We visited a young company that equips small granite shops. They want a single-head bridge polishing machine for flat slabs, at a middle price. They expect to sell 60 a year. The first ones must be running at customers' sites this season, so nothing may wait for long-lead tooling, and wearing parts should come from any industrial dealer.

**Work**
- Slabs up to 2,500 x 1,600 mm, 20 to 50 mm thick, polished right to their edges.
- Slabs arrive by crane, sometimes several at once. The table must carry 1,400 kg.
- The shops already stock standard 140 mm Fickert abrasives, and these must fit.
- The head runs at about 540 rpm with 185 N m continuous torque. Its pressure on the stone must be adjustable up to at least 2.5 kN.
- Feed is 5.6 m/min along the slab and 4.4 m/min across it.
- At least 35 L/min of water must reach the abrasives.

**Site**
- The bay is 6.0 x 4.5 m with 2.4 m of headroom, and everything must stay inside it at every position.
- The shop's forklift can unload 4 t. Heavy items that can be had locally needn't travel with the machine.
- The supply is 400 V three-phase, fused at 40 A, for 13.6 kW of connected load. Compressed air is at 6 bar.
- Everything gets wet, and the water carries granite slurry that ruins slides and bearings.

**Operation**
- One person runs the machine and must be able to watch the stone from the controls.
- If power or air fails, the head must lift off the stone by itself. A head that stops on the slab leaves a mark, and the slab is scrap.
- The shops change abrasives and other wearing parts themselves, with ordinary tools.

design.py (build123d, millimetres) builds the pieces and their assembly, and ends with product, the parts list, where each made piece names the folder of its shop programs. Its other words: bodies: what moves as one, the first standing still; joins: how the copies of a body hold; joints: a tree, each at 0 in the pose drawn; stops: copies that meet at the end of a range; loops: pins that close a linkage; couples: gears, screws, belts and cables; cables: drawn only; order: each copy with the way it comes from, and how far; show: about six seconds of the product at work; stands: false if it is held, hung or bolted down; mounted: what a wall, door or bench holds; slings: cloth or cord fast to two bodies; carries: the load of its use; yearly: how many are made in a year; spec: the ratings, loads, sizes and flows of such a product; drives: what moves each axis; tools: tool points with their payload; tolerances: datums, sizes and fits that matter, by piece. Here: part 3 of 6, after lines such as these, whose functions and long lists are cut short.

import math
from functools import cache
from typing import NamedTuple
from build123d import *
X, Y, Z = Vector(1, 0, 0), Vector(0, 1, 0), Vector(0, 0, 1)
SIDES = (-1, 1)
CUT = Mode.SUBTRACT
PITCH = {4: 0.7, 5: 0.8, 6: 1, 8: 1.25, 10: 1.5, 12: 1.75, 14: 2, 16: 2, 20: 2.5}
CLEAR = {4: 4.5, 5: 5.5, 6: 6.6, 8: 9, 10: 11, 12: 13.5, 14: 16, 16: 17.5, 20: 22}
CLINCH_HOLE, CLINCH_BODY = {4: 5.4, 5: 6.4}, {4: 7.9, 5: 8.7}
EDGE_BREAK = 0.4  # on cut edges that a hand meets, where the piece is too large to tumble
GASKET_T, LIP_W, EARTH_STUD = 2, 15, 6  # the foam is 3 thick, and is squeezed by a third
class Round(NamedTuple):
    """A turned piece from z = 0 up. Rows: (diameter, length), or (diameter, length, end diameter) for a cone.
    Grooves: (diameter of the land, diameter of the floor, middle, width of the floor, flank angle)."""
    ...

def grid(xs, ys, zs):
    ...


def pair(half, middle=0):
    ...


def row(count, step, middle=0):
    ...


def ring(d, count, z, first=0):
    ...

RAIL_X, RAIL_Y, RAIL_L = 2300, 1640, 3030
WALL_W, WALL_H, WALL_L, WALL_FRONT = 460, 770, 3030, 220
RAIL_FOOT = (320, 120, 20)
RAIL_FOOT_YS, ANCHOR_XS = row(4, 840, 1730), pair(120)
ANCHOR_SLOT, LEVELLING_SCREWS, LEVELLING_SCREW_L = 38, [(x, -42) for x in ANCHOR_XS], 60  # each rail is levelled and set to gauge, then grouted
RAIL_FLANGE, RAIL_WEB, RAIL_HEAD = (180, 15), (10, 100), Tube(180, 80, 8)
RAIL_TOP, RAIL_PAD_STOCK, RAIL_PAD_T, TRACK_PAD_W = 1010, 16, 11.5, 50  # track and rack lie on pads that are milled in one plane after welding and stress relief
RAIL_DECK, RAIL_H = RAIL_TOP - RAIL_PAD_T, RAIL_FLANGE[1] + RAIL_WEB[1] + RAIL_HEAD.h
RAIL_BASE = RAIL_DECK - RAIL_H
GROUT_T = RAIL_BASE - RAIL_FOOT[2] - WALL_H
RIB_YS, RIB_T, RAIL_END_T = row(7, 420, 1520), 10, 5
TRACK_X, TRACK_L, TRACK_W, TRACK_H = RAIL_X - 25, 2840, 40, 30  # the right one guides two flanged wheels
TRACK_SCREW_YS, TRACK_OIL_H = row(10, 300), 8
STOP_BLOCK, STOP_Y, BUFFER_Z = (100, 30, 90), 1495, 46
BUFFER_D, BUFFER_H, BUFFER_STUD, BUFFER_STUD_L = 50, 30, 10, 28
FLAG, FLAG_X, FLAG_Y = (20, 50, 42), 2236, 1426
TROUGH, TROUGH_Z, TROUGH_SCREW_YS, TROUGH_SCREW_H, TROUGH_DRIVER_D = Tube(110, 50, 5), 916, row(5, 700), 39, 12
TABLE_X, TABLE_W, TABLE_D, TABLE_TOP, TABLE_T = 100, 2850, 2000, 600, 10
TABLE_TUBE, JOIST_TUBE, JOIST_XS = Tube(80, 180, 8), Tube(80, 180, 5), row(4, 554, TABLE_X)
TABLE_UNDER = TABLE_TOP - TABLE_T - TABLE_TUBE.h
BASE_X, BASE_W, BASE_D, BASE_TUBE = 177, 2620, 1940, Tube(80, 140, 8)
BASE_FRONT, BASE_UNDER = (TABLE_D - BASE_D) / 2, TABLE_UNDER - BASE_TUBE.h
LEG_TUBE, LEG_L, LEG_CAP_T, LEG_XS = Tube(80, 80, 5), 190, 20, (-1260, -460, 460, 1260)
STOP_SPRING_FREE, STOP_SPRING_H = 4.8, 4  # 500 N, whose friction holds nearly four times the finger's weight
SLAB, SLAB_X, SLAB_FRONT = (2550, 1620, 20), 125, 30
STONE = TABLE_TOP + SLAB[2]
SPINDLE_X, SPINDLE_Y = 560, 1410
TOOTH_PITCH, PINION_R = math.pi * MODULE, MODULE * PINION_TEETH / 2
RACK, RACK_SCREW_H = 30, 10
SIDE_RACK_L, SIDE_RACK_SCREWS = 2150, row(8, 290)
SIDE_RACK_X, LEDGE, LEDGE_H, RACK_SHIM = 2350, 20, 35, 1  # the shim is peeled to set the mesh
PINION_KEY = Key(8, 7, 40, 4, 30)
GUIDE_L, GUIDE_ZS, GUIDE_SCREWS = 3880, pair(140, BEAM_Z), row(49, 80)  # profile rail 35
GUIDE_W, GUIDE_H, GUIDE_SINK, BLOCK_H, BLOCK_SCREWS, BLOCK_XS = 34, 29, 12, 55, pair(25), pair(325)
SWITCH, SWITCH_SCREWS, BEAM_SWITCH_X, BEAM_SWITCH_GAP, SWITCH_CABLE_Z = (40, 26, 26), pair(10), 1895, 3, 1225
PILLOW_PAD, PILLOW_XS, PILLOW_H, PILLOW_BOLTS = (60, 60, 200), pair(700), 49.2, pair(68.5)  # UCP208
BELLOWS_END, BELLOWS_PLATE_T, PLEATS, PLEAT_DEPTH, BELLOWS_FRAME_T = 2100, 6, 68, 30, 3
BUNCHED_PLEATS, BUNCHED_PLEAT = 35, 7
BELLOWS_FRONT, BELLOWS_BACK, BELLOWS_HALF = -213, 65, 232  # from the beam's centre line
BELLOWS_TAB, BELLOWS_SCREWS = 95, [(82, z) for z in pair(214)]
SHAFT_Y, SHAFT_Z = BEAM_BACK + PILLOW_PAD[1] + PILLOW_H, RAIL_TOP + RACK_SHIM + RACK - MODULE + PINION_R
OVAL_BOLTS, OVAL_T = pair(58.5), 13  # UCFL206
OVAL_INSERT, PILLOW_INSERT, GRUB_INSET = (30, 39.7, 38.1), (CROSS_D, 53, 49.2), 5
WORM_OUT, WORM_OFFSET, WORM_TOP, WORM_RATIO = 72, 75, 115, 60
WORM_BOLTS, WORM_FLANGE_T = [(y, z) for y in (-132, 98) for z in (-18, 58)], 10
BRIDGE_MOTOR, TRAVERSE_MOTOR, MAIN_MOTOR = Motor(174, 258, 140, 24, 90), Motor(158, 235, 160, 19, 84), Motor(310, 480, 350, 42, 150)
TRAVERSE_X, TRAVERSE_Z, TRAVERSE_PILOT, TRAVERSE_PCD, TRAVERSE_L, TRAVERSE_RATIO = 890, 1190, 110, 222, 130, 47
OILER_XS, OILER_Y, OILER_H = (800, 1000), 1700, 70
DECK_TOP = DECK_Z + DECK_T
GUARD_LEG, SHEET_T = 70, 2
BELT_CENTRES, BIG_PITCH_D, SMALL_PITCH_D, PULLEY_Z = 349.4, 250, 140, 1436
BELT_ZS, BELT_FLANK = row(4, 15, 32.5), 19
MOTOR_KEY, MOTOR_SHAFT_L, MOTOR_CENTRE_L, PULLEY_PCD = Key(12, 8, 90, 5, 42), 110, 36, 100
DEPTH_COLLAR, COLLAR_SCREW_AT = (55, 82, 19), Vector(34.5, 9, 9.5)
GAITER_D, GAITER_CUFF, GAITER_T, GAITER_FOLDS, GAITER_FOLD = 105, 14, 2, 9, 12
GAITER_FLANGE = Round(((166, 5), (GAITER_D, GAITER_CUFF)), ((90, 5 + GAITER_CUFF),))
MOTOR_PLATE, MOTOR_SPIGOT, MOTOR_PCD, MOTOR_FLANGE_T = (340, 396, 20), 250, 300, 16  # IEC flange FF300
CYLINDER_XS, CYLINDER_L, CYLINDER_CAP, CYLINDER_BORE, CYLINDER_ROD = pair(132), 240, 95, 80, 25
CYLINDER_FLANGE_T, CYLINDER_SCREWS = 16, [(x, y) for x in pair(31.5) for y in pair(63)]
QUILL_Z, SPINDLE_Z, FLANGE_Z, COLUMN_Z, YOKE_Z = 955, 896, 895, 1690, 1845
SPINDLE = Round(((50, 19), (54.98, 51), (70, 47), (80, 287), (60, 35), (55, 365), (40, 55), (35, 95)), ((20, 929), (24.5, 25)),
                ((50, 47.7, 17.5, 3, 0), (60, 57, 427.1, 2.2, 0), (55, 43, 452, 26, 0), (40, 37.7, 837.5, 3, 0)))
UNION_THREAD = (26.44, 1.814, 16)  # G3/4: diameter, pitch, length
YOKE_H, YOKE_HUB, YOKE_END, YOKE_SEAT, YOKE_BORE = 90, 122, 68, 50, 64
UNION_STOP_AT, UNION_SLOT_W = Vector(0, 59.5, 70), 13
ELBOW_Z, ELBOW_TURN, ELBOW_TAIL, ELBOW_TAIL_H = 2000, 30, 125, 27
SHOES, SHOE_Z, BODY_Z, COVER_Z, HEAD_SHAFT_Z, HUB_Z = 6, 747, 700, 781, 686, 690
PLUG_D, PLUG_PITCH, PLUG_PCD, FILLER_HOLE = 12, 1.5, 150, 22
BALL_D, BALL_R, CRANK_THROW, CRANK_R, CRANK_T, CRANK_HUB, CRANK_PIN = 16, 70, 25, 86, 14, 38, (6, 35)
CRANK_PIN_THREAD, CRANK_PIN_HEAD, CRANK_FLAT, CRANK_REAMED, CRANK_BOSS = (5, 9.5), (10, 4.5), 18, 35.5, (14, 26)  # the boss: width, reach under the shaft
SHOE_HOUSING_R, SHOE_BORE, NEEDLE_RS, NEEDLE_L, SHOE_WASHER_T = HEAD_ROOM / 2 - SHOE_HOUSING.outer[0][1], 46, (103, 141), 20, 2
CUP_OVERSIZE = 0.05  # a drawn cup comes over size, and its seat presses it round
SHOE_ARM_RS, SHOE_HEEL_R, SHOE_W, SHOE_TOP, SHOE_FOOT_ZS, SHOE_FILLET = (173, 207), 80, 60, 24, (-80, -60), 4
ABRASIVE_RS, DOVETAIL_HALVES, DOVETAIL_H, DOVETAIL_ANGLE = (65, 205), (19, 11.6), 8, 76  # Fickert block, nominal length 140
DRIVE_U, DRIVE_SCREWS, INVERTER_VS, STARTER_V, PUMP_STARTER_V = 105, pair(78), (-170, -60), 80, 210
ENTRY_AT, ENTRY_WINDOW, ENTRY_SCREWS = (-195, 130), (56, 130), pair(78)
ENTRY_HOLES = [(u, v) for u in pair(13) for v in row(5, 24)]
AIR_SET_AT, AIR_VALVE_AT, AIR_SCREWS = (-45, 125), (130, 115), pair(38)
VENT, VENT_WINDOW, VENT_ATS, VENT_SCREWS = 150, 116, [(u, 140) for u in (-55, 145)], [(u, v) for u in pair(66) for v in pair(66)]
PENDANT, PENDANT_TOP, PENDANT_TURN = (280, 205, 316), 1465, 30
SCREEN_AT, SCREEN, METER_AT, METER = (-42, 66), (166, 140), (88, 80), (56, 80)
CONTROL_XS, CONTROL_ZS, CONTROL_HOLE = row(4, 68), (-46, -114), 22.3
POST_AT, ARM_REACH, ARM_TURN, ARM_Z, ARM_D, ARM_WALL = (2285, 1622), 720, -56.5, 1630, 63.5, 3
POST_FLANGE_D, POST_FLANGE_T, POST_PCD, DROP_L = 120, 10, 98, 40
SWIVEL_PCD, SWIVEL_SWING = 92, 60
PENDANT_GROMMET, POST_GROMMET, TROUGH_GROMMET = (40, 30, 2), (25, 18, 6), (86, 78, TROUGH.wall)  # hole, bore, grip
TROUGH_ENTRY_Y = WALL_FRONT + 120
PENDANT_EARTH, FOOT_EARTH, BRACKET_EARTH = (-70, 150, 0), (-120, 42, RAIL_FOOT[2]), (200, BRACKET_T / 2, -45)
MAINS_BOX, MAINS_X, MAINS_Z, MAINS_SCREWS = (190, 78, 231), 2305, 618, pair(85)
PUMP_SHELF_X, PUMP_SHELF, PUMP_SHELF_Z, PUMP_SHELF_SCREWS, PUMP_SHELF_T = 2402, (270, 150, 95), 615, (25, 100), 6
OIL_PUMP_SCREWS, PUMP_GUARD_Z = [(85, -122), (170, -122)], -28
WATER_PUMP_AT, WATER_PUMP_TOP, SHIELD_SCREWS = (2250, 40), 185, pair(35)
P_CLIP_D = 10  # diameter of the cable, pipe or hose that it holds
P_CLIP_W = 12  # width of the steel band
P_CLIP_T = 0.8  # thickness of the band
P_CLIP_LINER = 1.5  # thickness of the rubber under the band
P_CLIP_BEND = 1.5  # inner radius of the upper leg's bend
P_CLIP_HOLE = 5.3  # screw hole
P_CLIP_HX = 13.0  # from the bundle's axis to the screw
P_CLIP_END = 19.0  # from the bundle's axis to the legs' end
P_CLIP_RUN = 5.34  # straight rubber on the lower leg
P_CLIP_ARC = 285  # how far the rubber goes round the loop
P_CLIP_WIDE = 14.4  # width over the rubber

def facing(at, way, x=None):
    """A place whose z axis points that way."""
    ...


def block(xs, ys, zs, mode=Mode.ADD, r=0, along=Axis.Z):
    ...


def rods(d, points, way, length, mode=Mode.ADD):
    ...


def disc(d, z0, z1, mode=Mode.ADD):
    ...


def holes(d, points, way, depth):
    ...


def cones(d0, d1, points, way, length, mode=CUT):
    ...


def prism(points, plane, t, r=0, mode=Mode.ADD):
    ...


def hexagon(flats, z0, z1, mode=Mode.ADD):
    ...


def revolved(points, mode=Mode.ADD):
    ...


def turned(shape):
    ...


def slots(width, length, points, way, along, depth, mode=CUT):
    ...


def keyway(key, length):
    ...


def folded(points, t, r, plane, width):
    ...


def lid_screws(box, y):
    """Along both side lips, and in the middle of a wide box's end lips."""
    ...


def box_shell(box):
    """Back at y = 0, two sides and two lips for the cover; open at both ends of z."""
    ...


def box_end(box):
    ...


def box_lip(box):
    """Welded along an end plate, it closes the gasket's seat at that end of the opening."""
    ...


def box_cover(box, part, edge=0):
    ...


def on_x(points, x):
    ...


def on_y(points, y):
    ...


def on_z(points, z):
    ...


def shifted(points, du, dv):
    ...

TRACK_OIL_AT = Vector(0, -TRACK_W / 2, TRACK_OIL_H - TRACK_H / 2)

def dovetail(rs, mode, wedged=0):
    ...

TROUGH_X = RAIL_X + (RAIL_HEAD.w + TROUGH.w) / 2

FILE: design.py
SCREEN_SCREWS = [(x, z) for x in pair(SCREEN[0] / 2 - 6) for z in pair(SCREEN[1] / 2 - 6)]
METER_SCREWS = [(0, z) for z in pair(METER[1] / 2 - 6)]

def make_pendant_shell():
    with BuildPart() as part:
        box_shell(PENDANT)
        for (x, z), (w, h), screws in ((SCREEN_AT, SCREEN, SCREEN_SCREWS), (METER_AT, METER, METER_SCREWS)):
            block(pair(w / 2 - 10, x), (0, SHEET_T), pair(h / 2 - 13, z), CUT, r=1, along=Axis.Y)
            holes(CLINCH_HOLE[4], on_y(shifted(screws, x, z), 0), Y, SHEET_T)
        holes(CONTROL_HOLE, grid(CONTROL_XS, [0], CONTROL_ZS), Y, SHEET_T)
    return part.part


def make_pendant_lip():
    with BuildPart() as part:
        box_lip(PENDANT)
    return part.part


def make_pendant_cover(edge=EDGE_BREAK):
    with BuildPart() as part:
        box_cover(PENDANT, part, edge)
    return part.part


def make_pendant_floor():
    with BuildPart() as part:
        box_end(PENDANT)
        holes(EARTH_STUD, [PENDANT_EARTH], Z, SHEET_T)
    return part.part


def make_pendant_roof():
    with BuildPart() as part:
        box_end(PENDANT)
        holes(PENDANT_GROMMET[0], [(0, PENDANT[1] / 2, 0)], Z, SHEET_T)
        holes(CLINCH_HOLE[5], on_z(shifted(ring(SWIVEL_PCD, 4, 0, 45), 0, PENDANT[1] / 2), 0), Z, SHEET_T)
    return part.part


# ======== Services on the front of the right wall

ISOLATOR_AT, MAINS_GLANDS = (35, 42), [(-28, 28), (-68, 52), (50, 45)]  # feed, supply, earth


def make_mains_box_shell():
    with BuildPart() as part:
        box_shell(MAINS_BOX)
        holes(CLEAR[8], grid([0], [0], MAINS_SCREWS), Y, SHEET_T)
    return part.part


def make_mains_box_floor():
    with BuildPart() as part:
        box_end(MAINS_BOX)
        holes(CONTROL_HOLE, on_z(MAINS_GLANDS, 0), Z, SHEET_T)
    return part.part


def make_mains_box_roof():
    with BuildPart() as part:
        box_end(MAINS_BOX)
        holes(CONTROL_HOLE, on_z([ISOLATOR_AT], 0), Z, SHEET_T)
    return part.part


def make_mains_box_lip():
    with BuildPart() as part:
        box_lip(MAINS_BOX)
    return part.part


def make_mains_box_cover():
    with BuildPart() as part:
        box_cover(MAINS_BOX, part)
    return part.part


def make_pump_shelf():
    with BuildPart() as part:
        (w, d, h), t = PUMP_SHELF, PUMP_SHELF_T
        folded([(-t / 2, -h), (-t / 2, -t / 2), (t / 2 - d, -t / 2), (t / 2 - d, -h)], t, t, Plane.YZ.offset(w / 2), w)
        prism([(20, -h), (w, -h), (w, -36)], Plane.XZ.offset(d - t), t, mode=CUT)
        holes(CLEAR[8], grid(PUMP_SHELF_SCREWS, [0], [-45]), -Y, t)
        holes(CLEAR[8], grid(PUMP_SHELF_SCREWS, [-d], [-45]), Y, t)  # for the driver
        holes(6, on_z(OIL_PUMP_SCREWS, 0), -Z, t)
        holes(5, grid(pair(16, 30), [-d], [PUMP_GUARD_Z]), Y, t)
    return part.part


def make_pump_guard():
    with BuildPart() as part:
        y, lean = -SHEET_T / 2, math.radians(60)
        folded([(y, PUMP_GUARD_Z - 9), (y, 135), (y + 62 * math.sin(lean), 135 + 62 * math.cos(lean))], SHEET_T, 85, Plane.YZ, 58)
        holes(CLEAR[5], grid(pair(16), [0], [PUMP_GUARD_Z]), -Y, SHEET_T)
    return part.part


def make_splash_shield():
    with BuildPart() as part:
        folded([(30, SHEET_T / 2), (-60, SHEET_T / 2), (-60, 195)], SHEET_T, SHEET_T, Plane.YZ.offset(-65), 290)
        prism([(-210, 78), (-60, 78), (2, 193), (80, 32), (80, 195), (-210, 195)], Plane.XZ.offset(55), 10, mode=CUT)
        holes(CLEAR[6], grid(SHIELD_SCREWS, [0], [0]), Z, SHEET_T)
    return part.part


# ======== Standard parts

SOCKET_HEAD = {4: (7, 3), 5: (8.5, 4), 6: (10, 5), 8: (13, 6), 10: (16, 8), 12: (18, 10)}  # diameter, key
BUTTON_HEAD = {4: 7.6, 5: 9.5, 6: 10.5, 8: 14, 10: 17.5}
HEX_HEAD = {8: (13, 5.3), 12: (18, 7.5), 14: (21, 8.8), 16: (24, 10), 20: (30, 12.5)}  # across flats, height


def screw_size(spec):
    return tuple(int(n) for n in spec.split(" M")[1].split("x"))


@cache
def make_screw(spec):
    with BuildPart() as part:
        kind, (m, length) = spec.split()[0], screw_size(spec)
        revolved([(0, 0), (m / 2, 0), (m / 2, 0.6 - length), (m / 2 - 0.6, -length), (0, -length)])
        if kind == "ISO4762":
            r = SOCKET_HEAD[m][0] / 2
            revolved([(0, 0), (r, 0), (r, 0.9 * m), (r - 0.09 * m, m), (0, m)])
            hexagon(SOCKET_HEAD[m][1], 0.45 * m, m, CUT)
        elif kind == "ISO4017":
            hexagon(HEX_HEAD[m][0], 0, HEX_HEAD[m][1])
        elif kind == "ISO7380":
            r = BUTTON_HEAD[m] / 2
            revolved([(0, 0), (r, 0), (r, 0.08 * m), (0.9 * r, 0.22 * m), (0.4 * r, 0.55 * m), (0, 0.55 * m)])
            hexagon(0.6 * m, 0.15 * m, m, CUT)
        elif kind == "ISO10642":
            cones(2.24 * m, m, [(0, 0, 0)], -Z, 0.62 * m, Mode.ADD)
            hexagon(0.62 * m, -0.4 * m, 0, CUT)
        else:
            hexagon(m / 2, -0.5 * m, 0, CUT)
    return part.part


def make_nut(m, flats, high):
    with BuildPart() as part:
        hexagon(flats, 0, high)
        disc(m, 0, high, CUT)
    return part.part


def make_ring(bore, outside, high):
    with BuildPart() as part:
        disc(outside, 0, high)
        if bore:
            disc(bore, 0, high, CUT)
    return part.part


def make_pin(d, length, bore=0):
    with BuildPart() as part:
        turned(Round(((d, length),), ((bore, length),) if bore else (), edge=0.4))
    return part.part


def make_clinch_nut(m=5):
    with BuildPart() as part:
        disc(CLINCH_BODY[m], 0, 2)
        disc(CLINCH_HOLE[m], -0.9, 0)
        disc(m, -1, 2, CUT)
    return part.part


def make_shaft_nut(m, outside, high):
    with BuildPart() as part:
        revolved([(m / 2, 0), (outside / 2 - 4, 0), (outside / 2, 2), (outside / 2, high), (m / 2, high)])
        with PolarLocations(outside / 2, 4):
            Box(5, 6, 2 * high, mode=CUT)
    return part.part


def make_clamp_collar():
    with BuildPart() as part:
        bore, outside, high = DEPTH_COLLAR
        add(make_ring(bore, outside, high))
        block((0, outside), pair(1), (0, high), CUT)
        holes(13.5, [COLLAR_SCREW_AT], Y, outside)
        holes(CLEAR[8], [COLLAR_SCREW_AT], -Y, COLLAR_SCREW_AT.Y)
        holes(8, [COLLAR_SCREW_AT], -Y, outside)
    return part.part


def make_circlip(bore, outside, t):
    with BuildPart() as part:
        add(make_ring(bore, outside, t))
        block((0, outside), pair(bore / 10), (0, t), CUT)
    return part.part


def make_key(key):
    with BuildPart() as part:
        slots(key.w, key.length, [(key.floor, 0, 0)], X, Z, key.h, Mode.ADD)
    return part.part


def make_lip_seal(bore, outside, high):
    with BuildPart() as part:
        r0, r1 = bore / 2, outside / 2
        t = (r1 - r0) / 4
        revolved([(r0 + t, 0), (r1, 0), (r1, high), (r1 - t, high), (r1 - t, t), (r0 + 2 * t, t), (r0 + t, 0.9 * high), (r0, 0.8 * high), (r0, 0.6 * high)])
    return part.part


def make_inner_ring(bore, outside, wide):
    with BuildPart() as part:
        pitch_d, depth = (bore + outside) / 2, (outside - bore) / 2
        add(make_ring(bore, bore + 0.64 * depth, wide))
        with Locations((0, 0, wide / 2)):
            Torus(pitch_d / 2, 0.28 * depth)  # the row of balls
    return part.part


def make_outer_ring(bore, outside, wide):
    with BuildPart() as part:
        pitch_d, depth = (bore + outside) / 2, (outside - bore) / 2
        add(make_ring(outside - 0.64 * depth, outside, wide))
        with Locations((0, 0, wide / 2)):
            Torus(pitch_d / 2, 0.28 * depth + 0.04, mode=CUT)
    return part.part


def raceway(bore, outside, wide, play=0):
    """(r, z) along a taper roller bearing's outer raceway; the inner ring's back lies on z = 0."""
    return [(outside / 2 - 0.06 * (outside - bore) + play, 0.18 * wide), (outside / 2 - 0.19 * (outside - bore) + play, wide)]


def make_taper_inner_ring(bore, outside, wide):
    with BuildPart() as part:
        (r0, z0), (r1, z1) = raceway(bore, outside, wide)
        rib, end = bore / 2 + 0.14 * (outside - bore), 0.9 * wide
        revolved([(bore / 2, 0), (rib + 3, 0), (r0, z0), (r0 + (r1 - r0) * (end - z0) / (z1 - z0), end), (rib, end), (rib, wide), (bore / 2, wide)])  # with the row of rollers
    return part.part


def make_taper_outer_ring(bore, outside, wide):
    with BuildPart() as part:
        way = raceway(bore, outside, wide, 0.02)
        revolved(way + [(outside / 2, z) for _, z in way[::-1]])
    return part.part


def make_disc_springs():
    with BuildPart() as part:
        t, step = 0.9, STOP_SPRING_H / 3
        for k in range(3):
            low, high = (12.5, 6.1) if k % 2 == 0 else (6.1, 12.5)
            land, z = math.copysign(0.5, high - low), k * step
            revolved([(low, z), (low + land, z), (high, z + step - t), (high, z + step), (high - land, z + step), (low, z + t)])
    return part.part


def make_buffer():
    with BuildPart() as part:
        disc(BUFFER_D, 0, BUFFER_H)
        fillet(part.edges().sort_by(Axis.Z)[-1], 4)
        disc(BUFFER_STUD, -BUFFER_STUD_L, 0)
    return part.part


def make_rack_shim():
    with BuildPart() as part:
        block(pair(SIDE_RACK_L / 2), pair(RACK / 2), (0, RACK_SHIM))
    return part.part


def make_levelling_foot():
    with BuildPart() as part:
        revolved([(0, 0), (50, 0), (50, 8), (18, 22), (10, 22), (10, 120), (0, 120)])
        hexagon(24, 22, 34)
    return part.part


def make_oval_bearing_housing():
    with BuildPart() as part:
        prism([(-78, -10), (0, -44), (78, -10), (78, 10), (0, 44), (-78, 10)], Plane.XY, OVAL_T, r=12)
        disc(78, 0, 31)
        holes(CLEAR[14], grid(OVAL_BOLTS, [0], [0]), Z, OVAL_T)
        disc(39.8, 0, 31, CUT)
    return part.part


def make_bearing_insert(bore, outside, wide):
    with BuildPart() as part:
        add(make_ring(bore, outside, wide))
        holes(6, [(0, 0, wide - GRUB_INSET)], X, outside)
    return part.part


def make_pillow_housing():
    with BuildPart() as part:
        block(pair(92), (-PILLOW_H, 18 - PILLOW_H), pair(27), r=10, along=Axis.Y)
        prism([(-50, -35), (50, -35), (45, 0), (-45, 0)], Plane.XY.offset(-14), 28)
        disc(98, -17, 17)
        holes(17, grid(PILLOW_BOLTS, [-PILLOW_H], [0]), Y, 18)
        disc(53.1, -17, 17, CUT)
    return part.part


def guide_section(length, play, mode):
    w, n, h = GUIDE_W / 2 + play, 12.5 + play, GUIDE_H
    half = [(w, -play), (w, 0.45 * h), (n, 0.58 * h), (n, 0.68 * h), (w, 0.8 * h), (w, 0.95 * h + play), (w - 0.05 * h, h + play)]
    prism(half + [(-y, z) for y, z in half[::-1]], Plane.YZ.offset(-length / 2), length, mode=mode)


def make_profile_rail():
    with BuildPart() as part:
        guide_section(GUIDE_L, 0, Mode.ADD)
        holes(CLEAR[8], grid(GUIDE_SCREWS, [0], [0]), Z, GUIDE_H)
        holes(14, grid(GUIDE_SCREWS, [0], [GUIDE_H]), -Z, GUIDE_SINK)
    return part.part


def make_guide_block():
    with BuildPart() as part:
        block(pair(40), pair(35), (7.5, BLOCK_H))
        block(pair(56.2), pair(34), (7.5, 52.6))
        guide_section(120, 0.05, CUT)
        holes(8, grid(BLOCK_SCREWS, BLOCK_SCREWS, [BLOCK_H]), -Z, 12)
    return part.part


# ======== Motors: the flange's face lies on z = 0, the body runs to -z, the terminal box faces +y

def terminal_entry(motor):
    return Vector(motor.box / 2 + 12, motor.d / 2 + 0.22 * motor.box, -0.45 * motor.length)


def make_motor_stator(motor):
    with BuildPart() as part:
        d, length, box = motor.d, motor.length, motor.box
        disc(motor.flange, -MOTOR_FLANGE_T, 0)
        disc(0.72 * d, -0.18 * length, 0)
        with BuildSketch(Plane.XY.offset(-0.18 * length)):
            Circle(0.43 * d)
            with PolarLocations(0.45 * d, 28):
                Rectangle(0.08 * d, 0.02 * d)
        extrude(amount=-0.54 * length)
        entry = terminal_entry(motor)
        block(pair(box / 2), (0.38 * d, d / 2 + 0.45 * box), pair(box / 2, entry.Z), r=8, along=Axis.Y)
        rods(0.22 * box, [entry], -X, 2 * entry.X)  # a gland on each side
        disc(0.5 * d, -0.66 * length, -0.16 * length, CUT)  # the stator's bore
        disc(motor.shaft + 0.1, -length, 0, CUT)
    return part.part


def make_motor_cowl(motor):
    with BuildPart() as part:
        d, length = motor.d, motor.length
        disc(d, -length, -0.72 * length)
        fillet(part.edges().sort_by(Axis.Z)[0], 0.16 * d)
        offset(amount=-1.5, openings=part.faces().sort_by(Axis.Z)[-1])
        with Locations((0, 0, -0.72 * length - 2)):
            add(make_ring(0.84 * d, d - 1, 2))
        with BuildSketch(Plane.XY.offset(-length)):
            with PolarLocations(0.21 * d, 16):
                Rectangle(0.2 * d, 0.03 * d)
        extrude(amount=2, mode=CUT)  # air grille
    return part.part


def rotor(motor, reach):
    d, length = motor.d, motor.length
    disc(motor.shaft, -0.95 * length, reach)
    disc(0.5 * d - 1, -0.62 * length, -0.2 * length)
    with Locations((0, 0, -0.9 * length)):
        with PolarLocations(0.17 * d, 6):
            Box(0.34 * d, 3, 0.08 * length)  # fan


def make_encoder(motor):
    with BuildPart() as part:
        with Locations((0, 0, -0.72 * motor.length - 26)):
            add(make_ring(motor.shaft + 0.2, 58, 26))
    return part.part


def make_main_motor():
    with BuildPart() as part:
        add(make_motor_stator(MAIN_MOTOR))
        disc(MOTOR_SPIGOT - 0.1, 0, 5)
        disc(200, -6, 5, CUT)
        holes(18.5, ring(MOTOR_PCD, 4, 0, 45), -Z, MOTOR_FLANGE_T)
    return part.part


def make_main_rotor():
    with BuildPart() as part:
        rotor(MAIN_MOTOR, MOTOR_SHAFT_L)
        disc(52, -5.9, 0)
        holes(16, [(0, 0, MOTOR_SHAFT_L)], -Z, MOTOR_CENTRE_L)  # centre hole DIN 332 DS M16
        with Locations((0, 0, 60)):
            add(make_key(MOTOR_KEY))
    return part.part


def make_worm_case():
    with BuildPart() as part:
        worm = (WORM_OUT, -WORM_OFFSET)
        block((0, WORM_FLANGE_T), (-146, 112), (-45, 72), r=12, along=Axis.X)
        rods(160, [(WORM_FLANGE_T, 0, 0)], X, 116)
        rods(76, on_z([worm], -70), Z, WORM_TOP + 70)
        rods(126, on_z([worm], WORM_TOP), -Z, 12)
        holes(124, [(WORM_OUT - 15.05, 0, 0)], X, 30.1)
        holes(45.1, [(0, 0, 0)], X, 130)
        holes(36, on_z([worm], -42), Z, 84)
        holes(BRIDGE_MOTOR.shaft + 0.1, on_z([worm], -61), Z, WORM_TOP + 61)
        holes(CLEAR[10], on_x(WORM_BOLTS, 0), X, WORM_FLANGE_T)
    return part.part


def make_worm_rotor():
    with BuildPart() as part:
        rotor(BRIDGE_MOTOR, WORM_TOP + 60)
        disc(32, WORM_TOP - 35, WORM_TOP + 35)
    return part.part


def make_worm_wheel():
    with BuildPart() as part:
        disc(45, 0, 112)
        disc(2 * WORM_OFFSET - 33, 41, 71)
        disc(30, 0, 112, CUT)
        keyway(PINION_KEY, 112)
    return part.part


def make_cycloidal_case():
    with BuildPart() as part:
        revolved([(15.05, 6), (TRAVERSE_PILOT / 2 - 0.02, 6), (TRAVERSE_PILOT / 2 - 0.02, 0), (125, 0), (125, -15), (75, -15), (82, -55), (98, -60), (98, -108),
                  (80, -114), (80, -TRAVERSE_L), (9.55, -TRAVERSE_L), (9.55, -104), (72, -104), (72, -62), (15.05, -62)])
        holes(CLEAR[12], ring(TRAVERSE_PCD, 4, 0, -30), -Z, 15)
        rods(12, ring(180, 8, -108, 22.5), -Z, 9)
    return part.part


def make_cycloidal_rotor():
    with BuildPart() as part:
        rotor(TRAVERSE_MOTOR, 45)
        disc(136, 29, 45.9)
    return part.part


def make_cycloidal_output():
    with BuildPart() as part:
        disc(30, -70, 79)
        disc(136, -84, -62.05)
        with Locations((0, 0, 54)):
            add(make_key(PINION_KEY))
    return part.part


def make_vee_belt():
    with BuildPart() as part:
        # without its cogs
        big, small, flank = BIG_PITCH_D / 2, SMALL_PITCH_D / 2, math.tan(math.radians(BELT_FLANK))
        slope = math.asin((big - small) / BELT_CENTRES)
        u, v = math.sin(slope), math.cos(slope)
        with BuildLine() as pitch_line:
            Line((big * u, big * v), (BELT_CENTRES + small * u, small * v))
            ThreePointArc((BELT_CENTRES + small * u, small * v), (BELT_CENTRES + small, 0), (BELT_CENTRES + small * u, -small * v))
            Line((BELT_CENTRES + small * u, -small * v), (big * u, -big * v))
            ThreePointArc((big * u, -big * v), (-big, 0), (big * u, big * v))
        with BuildSketch(Plane(origin=(big * u, big * v, 0), x_dir=(u, v, 0), z_dir=(v, -u, 0))):
            Polygon(*[(h, s * (5.5 + h * flank)) for h, s in ((2.75, -1), (2.75, 1), (-7.25, 1), (-7.25, -1))], align=None)
        sweep(path=pitch_line.wire())
    return part.part


# ======== Bought parts of the head

def make_ball_stud():
    with BuildPart() as part:
        reach = CRANK_R - BALL_R
        disc(10, -11, reach)
        hexagon(14, 0, 4)
        with Locations((0, 0, reach)):
            Sphere(BALL_D / 2 - 0.02)
    return part.part


def make_shoulder_screw(length):
    with BuildPart() as part:
        disc(10, -16, 0)
        disc(11.97, 0, length)
        disc(18, length, length + 9)
        hexagon(6, length + 4, length + 9, CUT)
    return part.part


def make_needle_bearing(shaft, outside):
    with BuildPart() as part:
        turned(Round(((outside + CUP_OVERSIZE, NEEDLE_L),), ((shaft + 1, 1.5), (shaft + 0.03, NEEDLE_L - 3), (shaft + 1, 1.5)), edge=0.3))  # cup and needles as one ring
    return part.part


def make_crank_pin():
    with BuildPart() as part:
        (d, length), (m, thread_l), (head_d, head_h) = CRANK_PIN, CRANK_PIN_THREAD, CRANK_PIN_HEAD
        disc(d - 0.02, -length, 0)
        disc(m, -length - thread_l, -length)
        chamfer(part.edges().sort_by(Axis.Z)[0], 0.6)
        disc(head_d, 0, head_h)
        hexagon(3, head_h - 2.5, head_h, CUT)
    return part.part


def make_screw_plug():
    with BuildPart() as part:
        disc(PLUG_D, -12, 0)
        disc(17, 0, 3)
        hexagon(6, -4, 3, CUT)
    return part.part


def make_o_ring(bore, cord):
    with BuildPart() as part:
        Torus((bore + cord) / 2, cord / 2)
    return part.part


def make_abrasive():
    with BuildPart() as part:
        top, radius = SHOE_FOOT_ZS[0], SHOE_Z - STONE
        (r0, r1), (w0, w1) = ABRASIVE_RS, (19.5, 32)
        prism([(r0, -w0), (r1, -w1), (r1, w1), (r0, w0)], Plane.XY.offset(-radius - 1), radius + 1 + top)
        rods(2 * radius, [(0, 0, 0)], X, r1 + 1, Mode.INTERSECT)  # worn to the arc that it rocks on
        dovetail(ABRASIVE_RS, Mode.ADD, 0.03)
    return part.part


# ======== Air and water

def make_cylinder_barrel():
    with BuildPart() as part:
        half = CYLINDER_CAP / 2
        block(pair(half), pair(77), (0, CYLINDER_FLANGE_T), r=5)
        for z in (0, CYLINDER_L - 30):
            block(pair(half), pair(half), (z, z + 30), r=6)
        disc(CYLINDER_BORE + 5, 0, CYLINDER_L)
        disc(45, CYLINDER_L, CYLINDER_L + 10)
        rods(10, grid(pair(36), pair(36), [0]), Z, CYLINDER_L)  # tie rods
        rods(12, grid([0], [half], (23, CYLINDER_L - 12)), Y, 18)  # push-in ports
        for z in (40, CYLINDER_L - 65):
            block(pair(6), (40.5, 52.5), (z, z + 25))  # reed switches
        disc(CYLINDER_BORE, 32, CYLINDER_L - 32, CUT)
        disc(CYLINDER_ROD + 0.1, 40, CYLINDER_L + 10, CUT)
        holes(CLEAR[10], on_z(CYLINDER_SCREWS, 0), Z, CYLINDER_FLANGE_T)
    return part.part


ROD_SHOULDER = YOKE_Z + YOKE_SEAT - DECK_TOP


def make_cylinder_rod():
    with BuildPart() as part:
        disc(CYLINDER_BORE - 0.1, *pair(13, CYLINDER_L / 2))
        disc(CYLINDER_ROD, CYLINDER_L / 2, ROD_SHOULDER)
        disc(20, ROD_SHOULDER, ROD_SHOULDER + 40)
    return part.part


UNION_Z = SPINDLE_Z + SPINDLE.length


def make_union_rotor():
    with BuildPart() as part:
        disc(UNION_THREAD[0], -UNION_THREAD[2], 0)
        hexagon(36, 0, 14)
        disc(30, 14, 70)
        disc(44, 30, 55)
        disc(18, -20, 70, CUT)
    return part.part


def make_union_body():
    with BuildPart() as part:
        top = ELBOW_Z - UNION_Z
        revolved([(15.05, 18), (30, 18), (30, 80), (18, 88), (18, top), (10.48, top), (10.48, top - 15), (9, top - 15), (9, 70.05), (15.05, 70.05),
                  (15.05, 55.05), (22.05, 55.05), (22.05, 29.95), (15.05, 29.95)])
        block(pair(UNION_SLOT_W / 2), (22.5, 31), (58, 90), CUT)
    return part.part


def make_water_elbow():
    with BuildPart() as part:
        disc(20.96, -12, 0)
        hexagon(27, 0, 10)
        disc(26, 10, 40)
        rods(19, [(0, 0, ELBOW_TAIL_H)], X, ELBOW_TAIL - 30)
        rods(16, [(0, 0, ELBOW_TAIL_H)], X, ELBOW_TAIL)
        disc(15, -12, 35, CUT)
        holes(13, [(0, 0, ELBOW_TAIL_H)], X, ELBOW_TAIL)
    return part.part


def make_water_valve():
    with BuildPart() as part:
        block((0, 4), pair(30), pair(12))
        block((4, 40), pair(15), (-30, 40), r=4)
        rods(20, [(22, 0, 40)], Z, 22)
        rods(20, [(40, 0, 10)], X, 20)
        rods(28, [(24, 15, 24)], Y, 40)  # coil
        holes(CLEAR[5], grid([0], pair(22), [0]), X, 4)
    return part.part


def make_drip_oiler():
    with BuildPart() as part:
        disc(10, -6, 0)
        hexagon(17, 0, 10)
        revolved([(0, 10), (6, 10), (6, 32), (12, 36), (12, 56), (8, 60), (8, OILER_H + 10), (0, OILER_H + 10)])
        rods(14, [(-20, 0, OILER_H)], X, 40)
    return part.part


def make_grease_nipple():
    with BuildPart() as part:
        disc(8, -6, 0)
        hexagon(9, 0, 3)
        revolved([(0, 3), (2.2, 3), (2.2, 6), (3.25, 7.5), (2, 10), (0, 10)])
    return part.part


def make_oil_elbow():
    with BuildPart() as part:
        disc(6, -5, 0)
        hexagon(10, 0, 4)
        disc(10, 4, 17)
        rods(10, [(0, 0, 12)], X, 18)
    return part.part


def make_hand_lubricator():
    with BuildPart() as part:
        disc(180, 0, 4)
        disc(140, 4, 52)
        fillet(part.edges().sort_by(Axis.Z)[-1], 40)
        disc(36, 52, 76)
        disc(50, -110, 0)
        holes(CLEAR[5], ring(164, 2, 0, 90), Z, 4)
    return part.part


def make_air_set():
    with BuildPart() as part:
        block(pair(8), pair(46), (0, 3))
        block(pair(20), pair(30), (3, 46), r=4)
        rods(34, [(-20, -12, 25)], -X, 48)  # filter bowl
        rods(24, grid([20], pair(15), [25]), X, 26)  # knobs for pressure and counter-pressure
        rods(44, [(0, 18, 46)], Z, 18)  # gauge
        rods(12, [(14, -95, 25)], Y, 170)  # inlet, and outlet for pressing
        rods(12, [(-13, 0, 25)], -Y, 60)  # outlet for the counter-pressure
        holes(CLEAR[4], grid([0], AIR_SCREWS, [0]), Z, 3)
    return part.part


def make_air_valve():
    with BuildPart() as part:
        block(pair(8), pair(46), (0, 3))
        block((-12, 22), pair(30), (3, 34), r=3)
        block((-50, -12), (4, 28), (5, 32), r=3)  # coil
        holes(CLEAR[4], grid([0], AIR_SCREWS, [0]), Z, 3)
    return part.part


def make_oil_pump():
    with BuildPart() as part:
        block((8, 195), (-135, -10), (0, 8), r=5)
        block((8, 52), (-85, -15), (8, 185), r=8)  # drive case
        block((62, 180), (-112, -15), (8, 105), r=14, along=Axis.X)  # reservoir
        rods(44, [(50, -62, 50)], X, 150)
        rods(26, [(212, -62, 30)], Z, 50)
        rods(14, [(212, -62, 80)], Z, 325)  # riser
        holes(CLEAR[6], on_z(OIL_PUMP_SCREWS, 0), Z, 8)
    return part.part


def make_oil_pump_motor():
    with BuildPart() as part:
        block((2, 70), (-110, -12), (185, 280), r=26, along=Axis.Y)  # gear head
        with BuildSketch(Plane.YZ.offset(66)):
            with Locations((-60, 200)):
                Circle(50)
                with PolarLocations(53, 20):
                    Rectangle(10, 3)
        extrude(amount=70)
        rods(118, [(136, -60, 200)], X, 36)
        fillet(part.edges().group_by(Axis.X)[-1], 14)
    return part.part


def make_water_pump():
    with BuildPart() as part:
        rods(118, [(105, 0, 92)], X, 150)  # motor
        fillet(part.edges().group_by(Axis.X)[-1], 25)
        block((-100, 190), pair(60), (0, 14), r=10)
        block(pair(50), pair(25), (14, WATER_PUMP_TOP), r=8)
        rods(160, [(-105, 0, 92)], X, 70)  # volute
        rods(130, [(-35, 0, 92)], X, 140)
        rods(34, [(-105, 0, 92)], -X, 50)
        rods(26, [(-75, 0, 140)], Y, 95)
        holes(6, grid(SHIELD_SCREWS, [0], [WATER_PUMP_TOP]), -Z, 17)
    return part.part


# ======== Bellows and cable chains

def bellows_section(x, inset, wall, back=BELLOWS_BACK):
    def side(i):
        return [(back, i - BELLOWS_HALF), (BELLOWS_FRONT + i, i - BELLOWS_HALF), (BELLOWS_FRONT + i, BELLOWS_HALF - i), (back, BELLOWS_HALF - i)]

    return Face(Wire.make_polygon(on_x(side(inset) + side(inset + wall)[::-1], x)))


def make_bellows(length, bunched=0):
    """The carriage pushes the first pleats together before the others close."""
    with BuildPart() as part:
        folds = [BELLOWS_FRAME_T + k * BUNCHED_PLEAT / 2 for k in range(2 * bunched + 1)]
        step = (length - BELLOWS_FRAME_T - folds[-1]) / (2 * (PLEATS - bunched))
        folds += [folds[-1] + (k + 1) * step for k in range(2 * (PLEATS - bunched))]
        loft([bellows_section(x, 0 if k % 2 else PLEAT_DEPTH - 2, 2) for k, x in enumerate(folds)], ruled=True)
        for x in (0, length - BELLOWS_FRAME_T):
            extrude(bellows_section(x, 0, PLEAT_DEPTH, BELLOWS_TAB), amount=BELLOWS_FRAME_T, dir=X)
            holes(CLEAR[5], on_x(BELLOWS_SCREWS, x), X, BELLOWS_FRAME_T)
    return part.part


GAITER_Z = DECK_TOP + GAITER_FLANGE.outer[0][1]


def make_gaiter():
    with BuildPart() as part:
        r, top = GAITER_D / 2, COLUMN_Z - GAITER_Z
        step = (top - GAITER_CUFF) / (2 * GAITER_FOLDS - 1)
        folds = [(r + GAITER_FOLD / 2 * (-1) ** k, GAITER_CUFF + (k + 0.5) * step) for k in range(2 * GAITER_FOLDS - 1)]
        inside = [(r, 0), (r, GAITER_CUFF), *folds, (r, top), (r, top + GAITER_CUFF)]
        revolved(inside + [(x + GAITER_T, z) for x, z in inside[::-1]])
    return part.part


def make_hose_clip():
    with BuildPart() as part:
        bore = GAITER_D + 2 * GAITER_T - 0.6
        add(make_ring(bore, bore + 2, GAITER_CUFF - 2))
        block(pair(11), (bore / 2 + 0.4, bore / 2 + 11), (0, GAITER_CUFF - 2), r=3, along=Axis.X)  # the worm's housing
    return part.part


def make_p_clip_band():
    r, b = P_CLIP_D / 2 + P_CLIP_LINER + P_CLIP_T / 2, P_CLIP_BEND + P_CLIP_T / 2  # to the middle of the band: the loop, the upper leg's bend
    zl, zu = r + P_CLIP_T / 2, 1.5 * P_CLIP_T + 0.2
    fall = math.asin((zl - zu - b) / (r + b))
    xb = (r + b) * math.cos(fall)
    deg = math.degrees(fall)
    with BuildPart() as band:
        with BuildLine(Plane.XZ) as path:
            Line((P_CLIP_END, P_CLIP_T / 2), (0, P_CLIP_T / 2))
            CenterArc((0, zl), r, -90, -270 - deg)
            CenterArc((xb, zu + b), b, 180 - deg, 90 + deg)
            Line((xb, zu), (P_CLIP_END, zu))
        with BuildSketch(Plane(origin=(P_CLIP_END, 0, P_CLIP_T / 2), x_dir=(0, 1, 0), z_dir=(-1, 0, 0))):
            Rectangle(P_CLIP_W, P_CLIP_T)
        sweep(path=path.line)
        with Locations((P_CLIP_HX, 0)):
            Cylinder(P_CLIP_HOLE / 2, 10, mode=Mode.SUBTRACT)
        fillet(band.edges().filter_by(Axis.Z).group_by(Axis.X)[-1], 0.4 * P_CLIP_W)  # the legs' rounded ends
    return band.part


def make_p_clip_liner():
    r = P_CLIP_D / 2 + P_CLIP_LINER  # the band's inside
    zl = r + P_CLIP_T
    with BuildPart() as liner:
        with BuildSketch(Plane.YZ) as channel:  # a channel that grips the band's edges
            with Locations((0, (P_CLIP_T + P_CLIP_LINER - 0.8) / 2)):
                Rectangle(P_CLIP_WIDE, P_CLIP_T + P_CLIP_LINER + 0.8)
            with Locations((0, P_CLIP_T / 2)):
                Rectangle(P_CLIP_W + 0.1, P_CLIP_T + 0.1, mode=Mode.SUBTRACT)
            with Locations((0, -0.5)):
                Rectangle(P_CLIP_W - 4, 1.2, mode=Mode.SUBTRACT)
        extrude(amount=P_CLIP_RUN)
        revolve(channel.sketch, axis=Axis((0, 0, zl), (0, 1, 0)), revolution_arc=P_CLIP_ARC)
        split(bisect_by=Plane.XY)  # the screw presses the lips flat on the face below
    return liner.part


def make_cable_chain(width, height, radius, lower, upper, pitch, separators=()):
    """The loop turns about y at the origin; both runs leave toward +x."""
    with BuildPart() as part:
        links = [(x, -radius, 0) for x in row(int(lower / pitch), pitch, lower / 2)] + [(x, radius, 0) for x in row(int(upper / pitch), pitch, upper / 2)]
        bent = int(math.pi * radius / pitch)
        links += [(-radius * math.cos(math.radians(a)), radius * math.sin(math.radians(a)), 90 - a) for a in row(bent, 180 / bent)]
        spots = [Location((x, z), angle) for x, z, angle in links]
        with BuildSketch(Plane.XZ.offset(-width / 2), Plane.XZ.offset(width / 2 - 5)):  # side links
            Circle(radius + height / 2)
            Circle(radius - height / 2, mode=CUT)
            Rectangle(2 * radius, 4 * radius, align=(Align.MIN, Align.CENTER), mode=CUT)
            for z, length in ((-radius, lower), (radius, upper)):
                with Locations((length / 2, z)):
                    Rectangle(length, height)
            with Locations(*spots):
                SlotOverall(0.42 * pitch, 0.34 * height, mode=CUT)
        extrude(amount=5)
        with BuildSketch(Plane.XZ):  # cross bars
            with Locations(*spots):
                with Locations(*[(0, z) for z in pair(height / 2 - 3)]):
                    Rectangle(0.3 * pitch, 3)
        extrude(amount=width / 2 - 4, both=True)
        for y in separators:
            with BuildSketch(Plane.XZ.offset(-y)):
                with Locations(*spots[::2]):
                    Rectangle(0.2 * pitch, height - 6)
            extrude(amount=1, both=True)
        for end, z in ((lower, -radius - height / 2), (upper, radius - height / 2)):
            block((end - 10, end + 22), pair(width / 2), (z, z + 3))
            holes(CLEAR[5], grid([end + 12], pair(width / 2 - 7), [z]), Z, 3)
    return part.part


# ======== Electrics

def make_din_rail(length, screws, m):
    with BuildPart() as part:
        half = [(13.5, 0), (13.5, 6.5), (17.5, 6.5), (17.5, 7.5), (12.5, 7.5), (12.5, 1)]  # EN 60715, 35 x 7.5
        prism(half + [(-x, y) for x, y in half[::-1]], Plane.XY.offset(-length / 2), length)
        holes(CLEAR[m], grid([0], [0], screws), Y, 1)
    return part.part

def make_din_module(wide, high, deep):
    """A rail-mounted unit with terminal shoulders, clipped behind the rail's lips."""
    with BuildPart() as part:
        block(pair(high / 2), (4, 0.7 * deep), pair(wide / 2))
        block(pair(0.28 * high), (10, deep), pair(wide / 2), r=2)
        block(pair(17.5), (6.5, 7.5), pair(wide / 2), CUT)
        prism([(-17, 6.5), (17, 6.5), (18, 4), (-18, 4)], Plane.XY.offset(-wide / 2), wide, mode=CUT)
        holes(5, grid(pair(0.39 * high), [0.7 * deep], row(int(wide / 14), 13)), -Y, 4)
    return part.part


def make_motor_controller(wide, deep):
    with BuildPart() as part:
        block(pair(86), (0, 4), pair(wide / 2))
        block(pair(70), (4, deep), pair(wide / 2), r=4, along=Axis.Y)
        block((10, 55), (deep, deep + 4), pair(wide / 2 - 10))  # keypad
        for z in row(5, wide / 6):
            block(pair(70), (8, 40), pair(3, z), CUT)  # heat sink
        holes(CLEAR[5], grid(DRIVE_SCREWS, [0], [0]), Y, 4)
    return part.part


def make_cover_gasket(box):
    with BuildPart() as part:
        block(pair(box[0] / 2 - 4), (0, GASKET_T), pair(box[2] / 2 + SHEET_T))
        block(pair(box[0] / 2 - 27), (0, GASKET_T), pair(box[2] / 2 - LIP_W), CUT)
        holes(CLEAR[6], lid_screws(box, 0), Y, GASKET_T)
    return part.part


def make_grommet(hole, bore, grip):
    with BuildPart() as part:
        turned(Round(((hole, grip), (hole + 6, 3)), ((bore, grip + 3),), edge=0.3))  # without the lip that springs out behind the wall
    return part.part


def make_cable_entry():
    with BuildPart() as part:
        block(pair(36), pair(86), (0, 8), r=8)
        holes(15, on_z(ENTRY_HOLES, 0), Z, 8)
        holes(CLEAR[4], grid([0], ENTRY_SCREWS, [0]), Z, 8)
    return part.part


def make_air_filter(fan=False):
    with BuildPart() as part:
        inside = pair(VENT_WINDOW / 2 - 0.5)
        block(pair(VENT / 2), pair(VENT / 2), (0, 8), r=6)
        block(inside, inside, (-52 if fan else -14, 0), r=6)
        disc(VENT_WINDOW - 8, -52, -8, CUT)  # up to the filter mat
        for u in row(8, 14):
            block(pair(4, u), inside, (1, 8), CUT)  # louvres
        holes(CLEAR[4], on_z(VENT_SCREWS, 0), Z, 8)
        if fan:  # the impeller as one with its housing
            disc(44, -50, -8)
            with Locations((0, 0, -36)):
                with PolarLocations(36, 5):
                    Box(32, 24, 2, rotation=(35, 0, 0))
    return part.part


def make_limit_switch():
    with BuildPart() as part:
        block(pair(SWITCH[0] / 2), (-SWITCH[1], 0), pair(SWITCH[2] / 2), r=3, along=Axis.Y)
        holes(CLEAR[5], grid(SWITCH_SCREWS, [0], [0]), -Y, SWITCH[1])
        holes(10, grid(SWITCH_SCREWS, [-SWITCH[1]], [0]), Y, 8)
    return part.part


def make_gland():
    with BuildPart() as part:
        disc(22, -10, 0)
        hexagon(27, 0, 6)
        cones(26, 20, [(0, 0, 6)], Z, 20, Mode.ADD)
        disc(15, -10, 26, CUT)
    return part.part


def make_panel_unit(size, screws, deep):
    with BuildPart() as part:
        w, h = size
        block(pair(w / 2), (-6, 0), pair(h / 2), r=4, along=Axis.Y)
        block(pair(w / 2 - 10.5), (0, deep), pair(h / 2 - 13.5))
        block(pair(0.38 * w), (-6, -4), pair(h / 2 - 16), CUT)
        holes(CLEAR[4], on_y(screws, 0), -Y, 6)
    return part.part


def make_screen_glass():
    with BuildPart() as part:
        block(pair(0.38 * SCREEN[0]), (-5.5, -4), pair(SCREEN[1] / 2 - 16))
    return part.part


def make_control(kind):
    """A 22 mm panel control; the panel's face lies on z = 0."""
    with BuildPart() as part:
        disc(22, -14, 0)
        disc(20, -45, -14)
        disc(30, 0, 6)
        if kind == "button":
            disc(23, 6, 11)
        elif kind == "stop":
            revolved([(0, 6), (10, 6), (10, 16), (20, 18), (20, 26), (13, 31), (0, 32)])
        elif kind == "knob":
            cones(27, 22, [(0, 0, 6)], Z, 18, Mode.ADD)
        elif kind == "isolator":
            block(pair(34), pair(32), (0, 26), r=5)
            block(pair(26), pair(6), (26, 42), r=3)
        else:
            block(pair(4), pair(14), (6, 24), r=2)
    return part.part


def make_arm_elbow():
    with BuildPart() as part:
        with BuildSketch(Plane.XZ):
            with Locations((ARM_D, 0)):
                Circle(ARM_D / 2)
                Circle(ARM_D / 2 - ARM_WALL, mode=CUT)
        revolve(axis=Axis.Z, revolution_arc=90)
    return part.part


SWIVEL_H = ARM_Z - ARM_D - DROP_L - PENDANT_TOP


def make_swivel_collar():
    with BuildPart() as part:
        revolved([(30.05, 38), (41, 38), (41, SWIVEL_H + 20), (ARM_D / 2 + 0.1, SWIVEL_H + 20), (ARM_D / 2 + 0.1, SWIVEL_H), (20, SWIVEL_H), (20, 52.05),
                  (35.05, 52.05), (35.05, 45), (30.05, 45)])
        with BuildSketch(Plane.XY.offset(52)):  # the stop pin's slot
            SlotArc(Edge.make_circle(28, start_angle=-SWIVEL_SWING, end_angle=SWIVEL_SWING), 6.05)
        extrude(amount=6, mode=CUT)
        for way in (X, -X):
            holes(8, [(0, 0, SWIVEL_H + 10)], way, 45)
    return part.part


def make_swivel_neck():
    with BuildPart() as part:
        revolved([(20, 0), (52, 0), (52, 5), (30, 5), (30, 45), (35, 45), (35, 52), (20, 52)])
        rods(6, [(28, 0, 52)], Z, 5)
        holes(CLEAR[5], ring(SWIVEL_PCD, 4, 0, 45), Z, 5)
    return part.part


# ======== Foundation and work

ANCHOR_SOCKETS = grid(ANCHOR_XS, [y - WALL_FRONT for y in RAIL_FOOT_YS], [WALL_H])
FRONT_SOCKETS = grid([MAINS_X - RAIL_X], [0], [MAINS_Z + z for z in MAINS_SCREWS]) + grid([PUMP_SHELF_X + x - RAIL_X for x in PUMP_SHELF_SCREWS], [0], [PUMP_SHELF_Z - 45])


def make_wall(front_sockets=()):
    with BuildPart() as part:
        block(pair(WALL_W / 2), (0, WALL_L), (0, WALL_H))
        chamfer(part.edges().filter_by(lambda e: e.center().Z > 1), 12)
        holes(20, ANCHOR_SOCKETS, -Z, 60)
        if front_sockets:
            holes(8, front_sockets, Y, 30)
    return part.part


def make_grout():
    with BuildPart() as part:
        block(pair(RAIL_FOOT[0] / 2 + 10), pair(RAIL_FOOT[1] / 2 + 10), (0, GROUT_T), r=15)
        holes(CLEAR[20], grid(ANCHOR_XS, [0], [0]), Z, GROUT_T)
        holes(12.2, on_z(LEVELLING_SCREWS, 0), Z, GROUT_T)
    return part.part


def make_slab():
    with BuildPart() as part:
        Box(*SLAB, align=(Align.CENTER, Align.MIN, Align.MIN))
    return part.part


def make_abrasive_stack(wide, layers):
    with BuildPart() as part:
        for z in row(layers, 43, 21.5 * (layers - 1)):
            block(pair(wide / 2 - 8), pair(64), (z, z + 8))
            block(pair(wide / 2), pair(70), (z + 8, z + 43), r=10)
    return part.part


# ======== The parts list: each piece with its body and the places of its copies

PIECES, AT, BODIES, JOINS, SCREW_L = {}, {}, {"frame": []}, [], {}
S235, DC01, C45, CRMO, IRON, STAINLESS = "mild steel S235", "steel DC01", "steel C45", "alloy steel 42CrMo4", "cast iron", "stainless steel 304"
MNCR = "case-hardening steel 16MnCr5"
GREEN, SAGE, GREY, CREAM, ORANGE, TEAL = "#6f8566 paint", "#8e9a88 paint", "#b0b4b0 paint", "#c9c8ae paint", "#de961c paint", "#1d4246 paint"
ZINC, STEEL, BLACK, RUBBER = "zinc steel", "steel", "black plastic", "black rubber"


def every(*names):
    return [f"{name}-{k + 1}" for name in names for k in range(len(AT[name]))]


def share(k, count, *names):
    """The k-th of count equal shares of each piece's copies."""
    return [c for name in names for size in [len(AT[name]) // count] for c in every(name)[k * size:(k + 1) * size]]


def listed(name, body, places, entry):
    """With a list of bodies, each takes an equal share of the copies."""
    PIECES[name], AT[name] = entry, places if isinstance(places, list) else [places]
    bodies = body if isinstance(body, list) else [body]
    for k, one in enumerate(bodies):
        BODIES.setdefault(one, []).extend(share(k, len(bodies), name))


def made(name, body, places, material=S235, finish=GREEN, **more):
    listed(name, body, places, {"folder": name.lower().replace(" ", "_"), "material": material, "finish": finish, **more})


def bought(name, body, places, spec, material=None, finish=None, grams=None, **more):
    given = {"material": material, "finish": finish, "grams": grams}
    listed(name, body, places, {"bought": spec, **{k: v for k, v in given.items() if v}, **more})


def spot(frame, *point):
    return (frame * Pos(*point)).position


def seats(points, way, frames=(Location(),), x=None):
    return [frame * facing(p, way, x) for frame in frames for p in points]


def screws(name, body, spec, places):
    bought(name, body, places, spec)
    SCREW_L[name] = screw_size(spec)[1]


def thread(d, points, way, length, pitch=None, male=False):
    return [{"male": male, "d": d, "pitch": pitch or PITCH[d], "from": list(p), "to": list(Vector(p) + way * length)} for p in points]


def axial_thread(d, z0, z1, pitch=None, male=False):
    return thread(d, [(0, 0, z0)], Z, z1 - z0, pitch, male)


def grub_thread(bore, outside, wide):
    return thread(6, [(bore / 2, 0, wide - GRUB_INSET)], X, (outside - bore) / 2)


def join(how, first, second):
    """Joins the copies of two pieces share by share."""
    a, b = (every(n) if isinstance(n, str) else n for n in (first, second))
    count = max(len(a), len(b))
    JOINS.extend([a[k * len(a) // count], b[k * len(b) // count], how] for k in range(count))


def bearing(name, spec, grams, inner_body, outer_body, places, shaft, housing, inner_share=0.55):
    bought(f"{name} inner ring", inner_body, places, spec, "bearing steel 100Cr6", STEEL, round(inner_share * grams))
    bought(f"{name} outer ring", outer_body, places, spec, "bearing steel 100Cr6", STEEL, round((1 - inner_share) * grams))
    if shaft:
        join("press", f"{name} inner ring", shaft)
    if housing:
        join("press", f"{name} outer ring", housing)


def key(name, body, places, size):
    bought(name, body, places, f"parallel key DIN 6885 {size.w} x {size.h} x {size.length}", C45, STEEL)


def placed(name, shape):
    return [place * shape for place in AT[name]]


def fasteners(name):
    return placed(name, make_screw(PIECES[name]["bought"]))


def on_rails(x, ys, z, sides=SIDES):
    """On the left and the right rail: the piece's x runs along the rail, and its y points inward."""
    return [Pos(s * x, y, z) * Rot(0, 0, 90 * s) for s in sides for y in ys]


def on_spindle(*zs):
    return [Pos(SPINDLE_X, SPINDLE_Y, z) for z in zs]


def on_shaft(x, way=1, sides=SIDES):
    """On the cross shaft, with z outward or (way -1) inward and the keys toward +y."""
    return [facing((s * x, SHAFT_Y, SHAFT_Z), X * s * way, Y) for s in sides]


# ---- Walls and side rails
WALL_GRAMS = round(WALL_W * WALL_H * WALL_L * 2.3e-3, -3)
bought("Left wall", "frame", Pos(-RAIL_X, WALL_FRONT), "precast concrete wall with eight M20 sockets", "concrete", "#667066 paint", WALL_GRAMS,
       threads=thread(20, ANCHOR_SOCKETS, -Z, 60))
bought("Right wall", "frame", Pos(RAIL_X, WALL_FRONT), "precast concrete wall with eight M20 and four M8 sockets", "concrete", "#667066 paint", WALL_GRAMS,
       threads=thread(20, ANCHOR_SOCKETS, -Z, 60) + thread(8, FRONT_SOCKETS, Y, 30))
bought("Grout", "frame", [Pos(p) for p in grid(pair(RAIL_X), RAIL_FOOT_YS, [WALL_H])], "non-shrink grout", "concrete", "#667066 paint")
made("Rail foot", "frame", [p * Pos(0, 0, GROUT_T) for p in AT["Grout"]])
made("Rail flange", "frame", on_rails(RAIL_X, [RAIL_Y], RAIL_BASE + RAIL_FLANGE[1] / 2))
made("Rail web", "frame", on_rails(RAIL_X, [RAIL_Y], RAIL_BASE + RAIL_FLANGE[1] + RAIL_WEB[1] / 2))
made("Rail head", "frame", on_rails(RAIL_X, [RAIL_Y], RAIL_DECK - RAIL_HEAD.h / 2))
made("Rail rib", "frame", on_rails(RAIL_X - RAIL_WEB[0] / 2, RIB_YS, RAIL_BASE + RAIL_FLANGE[1]))
made("Rail end plate", "frame", [Pos(p) for p in grid(pair(RAIL_X), pair((RAIL_L + RAIL_END_T) / 2, RAIL_Y), [RAIL_BASE])], finish=SAGE)
made("Rail stop", "frame", [Pos(p) for p in grid(pair(TRACK_X), pair(STOP_Y, RAIL_Y), [RAIL_DECK])])
made("Switch flag", "frame", [Pos(FLAG_X, y, RAIL_DECK + FLAG[2] / 2) for y in pair(FLAG_Y, RAIL_Y)])
SIDE_RACK_Y = SHAFT_Y - 32 * TOOTH_PITCH
made("Track pad", "frame", on_rails(TRACK_X, [RAIL_Y], RAIL_DECK))
made("Side rack pad", "frame", on_rails(SIDE_RACK_X, [SIDE_RACK_Y], RAIL_DECK))
made("Rack ledge", "frame", on_rails(SIDE_RACK_X - (RACK + LEDGE) / 2, [SIDE_RACK_Y], RAIL_DECK))
bought("Rack shim", "frame", on_rails(SIDE_RACK_X, [SIDE_RACK_Y], RAIL_TOP), "laminated shim strip 30 x 1, in layers of 0.05, adhesive on its back", STAINLESS, "stainless steel")
made("Side rack", "frame", on_rails(SIDE_RACK_X, [SIDE_RACK_Y], RAIL_TOP + RACK_SHIM), C45, STEEL)
made("Flat track", "frame", on_rails(TRACK_X, [RAIL_Y], RAIL_TOP + TRACK_H / 2, [-1]), C45, STEEL)
made("Guide track", "frame", on_rails(TRACK_X, [RAIL_Y], RAIL_TOP + TRACK_H / 2, [1]), C45, STEEL)
bought("Track oil elbow", "frame", seats([TRACK_OIL_AT], -Y, AT["Guide track"], -X), "swivelling push-in elbow M6 for tube 6", "brass C360", "chrome",
       threads=axial_thread(6, 0, -5, male=True))
made("Cable trough", "frame", on_rails(TROUGH_X, [RAIL_Y], TROUGH_Z, [1]), finish=GREY)
made("Trough end plate", "frame", Pos(TROUGH_X - TROUGH.w / 2, RAIL_Y - (RAIL_L + RAIL_END_T) / 2, TROUGH_Z), finish=GREY)
BUFFER = dict(spec="rubber buffer 50 x 30 with M10 stud", material="rubber NR", finish=RUBBER, grams=120, threads=axial_thread(BUFFER_STUD, 0, -BUFFER_STUD_L, male=True))
bought("Bridge buffer", "frame", [facing((x, RAIL_Y + s * (STOP_Y - STOP_BLOCK[1] / 2), RAIL_TOP + BUFFER_Z), Y * -s) for x in pair(TRACK_X) for s in SIDES], **BUFFER)
bought("Trough grommet", "frame", Pos(TROUGH_X, TROUGH_ENTRY_Y, TROUGH_Z), "rubber cable grommet 78 for an 86 hole", "rubber EPDM", RUBBER)
join("press", "Trough grommet", "Cable trough")
screws("Levelling screw", "frame", "ISO4017 M12x60", seats(on_z(LEVELLING_SCREWS, LEVELLING_SCREW_L), Z, AT["Grout"]))
bought("Anchor washer", "frame", seats(grid(ANCHOR_XS, [0], [RAIL_FOOT[2]]), Z, AT["Rail foot"]), "heavy washer DIN 7349 21 x 44 x 8", C45, ZINC)
screws("Anchor bolt", "frame", "ISO4017 M20x90", seats([(0, 0, 8)], Z, AT["Anchor washer"]))
screws("Track screw", "frame", "ISO10642 M6x40", seats(grid(TRACK_SCREW_YS, [0], [TRACK_H / 2 - 0.5]), Z, AT["Flat track"] + AT["Guide track"]))
screws("Side rack screw", "frame", "ISO4762 M8x45", seats(grid(SIDE_RACK_SCREWS, [-RACK / 2], [RACK_SCREW_H]), -Y, AT["Side rack"]))
join("glue", "Rack shim", "Side rack pad")
screws("Trough screw", "frame", "ISO7380 M6x12", seats(grid(TROUGH_SCREW_YS, [TROUGH.w / 2 - TROUGH.wall], [TROUGH_SCREW_H]), -Y, AT["Cable trough"]))
for a, b in (("Rail foot", "Rail flange"), ("Rail web", "Rail flange"), ("Rail web", "Rail head"), ("Rail rib", "Rail web"), ("Rail end plate", "Rail head"),
             ("Rail end plate", "Rail flange"), ("Rail stop", "Rail head"), ("Track pad", "Rail head"), ("Side rack pad", "Rail head"), ("Rack ledge", "Rail head"),
             ("Switch flag", ["Rail head-2"]), ("Trough end plate", "Cable trough")):
    join("weld", a, b)  # MAG fillet welds, here and on all frames

# ---- Table
TUBE_Z, BASE_Z, BASE_YS = TABLE_UNDER + TABLE_TUBE.h / 2, BASE_UNDER + BASE_TUBE.h / 2, pair((BASE_D - BASE_TUBE.w) / 2, TABLE_D / 2)
LEGS = [(BASE_X + x, y) for y in BASE_YS for x in LEG_XS]
made("Table top", "frame", Pos(TABLE_X, TABLE_D / 2, TABLE_TOP - TABLE_T), finish=SAGE)
made("Table long tube", "frame", [Pos(TABLE_X, TABLE_D / 2, TUBE_Z) * Rot(0, 0, a) * Pos(0, (TABLE_TUBE.w - TABLE_D) / 2) for a in (0, 180)], finish=SAGE)
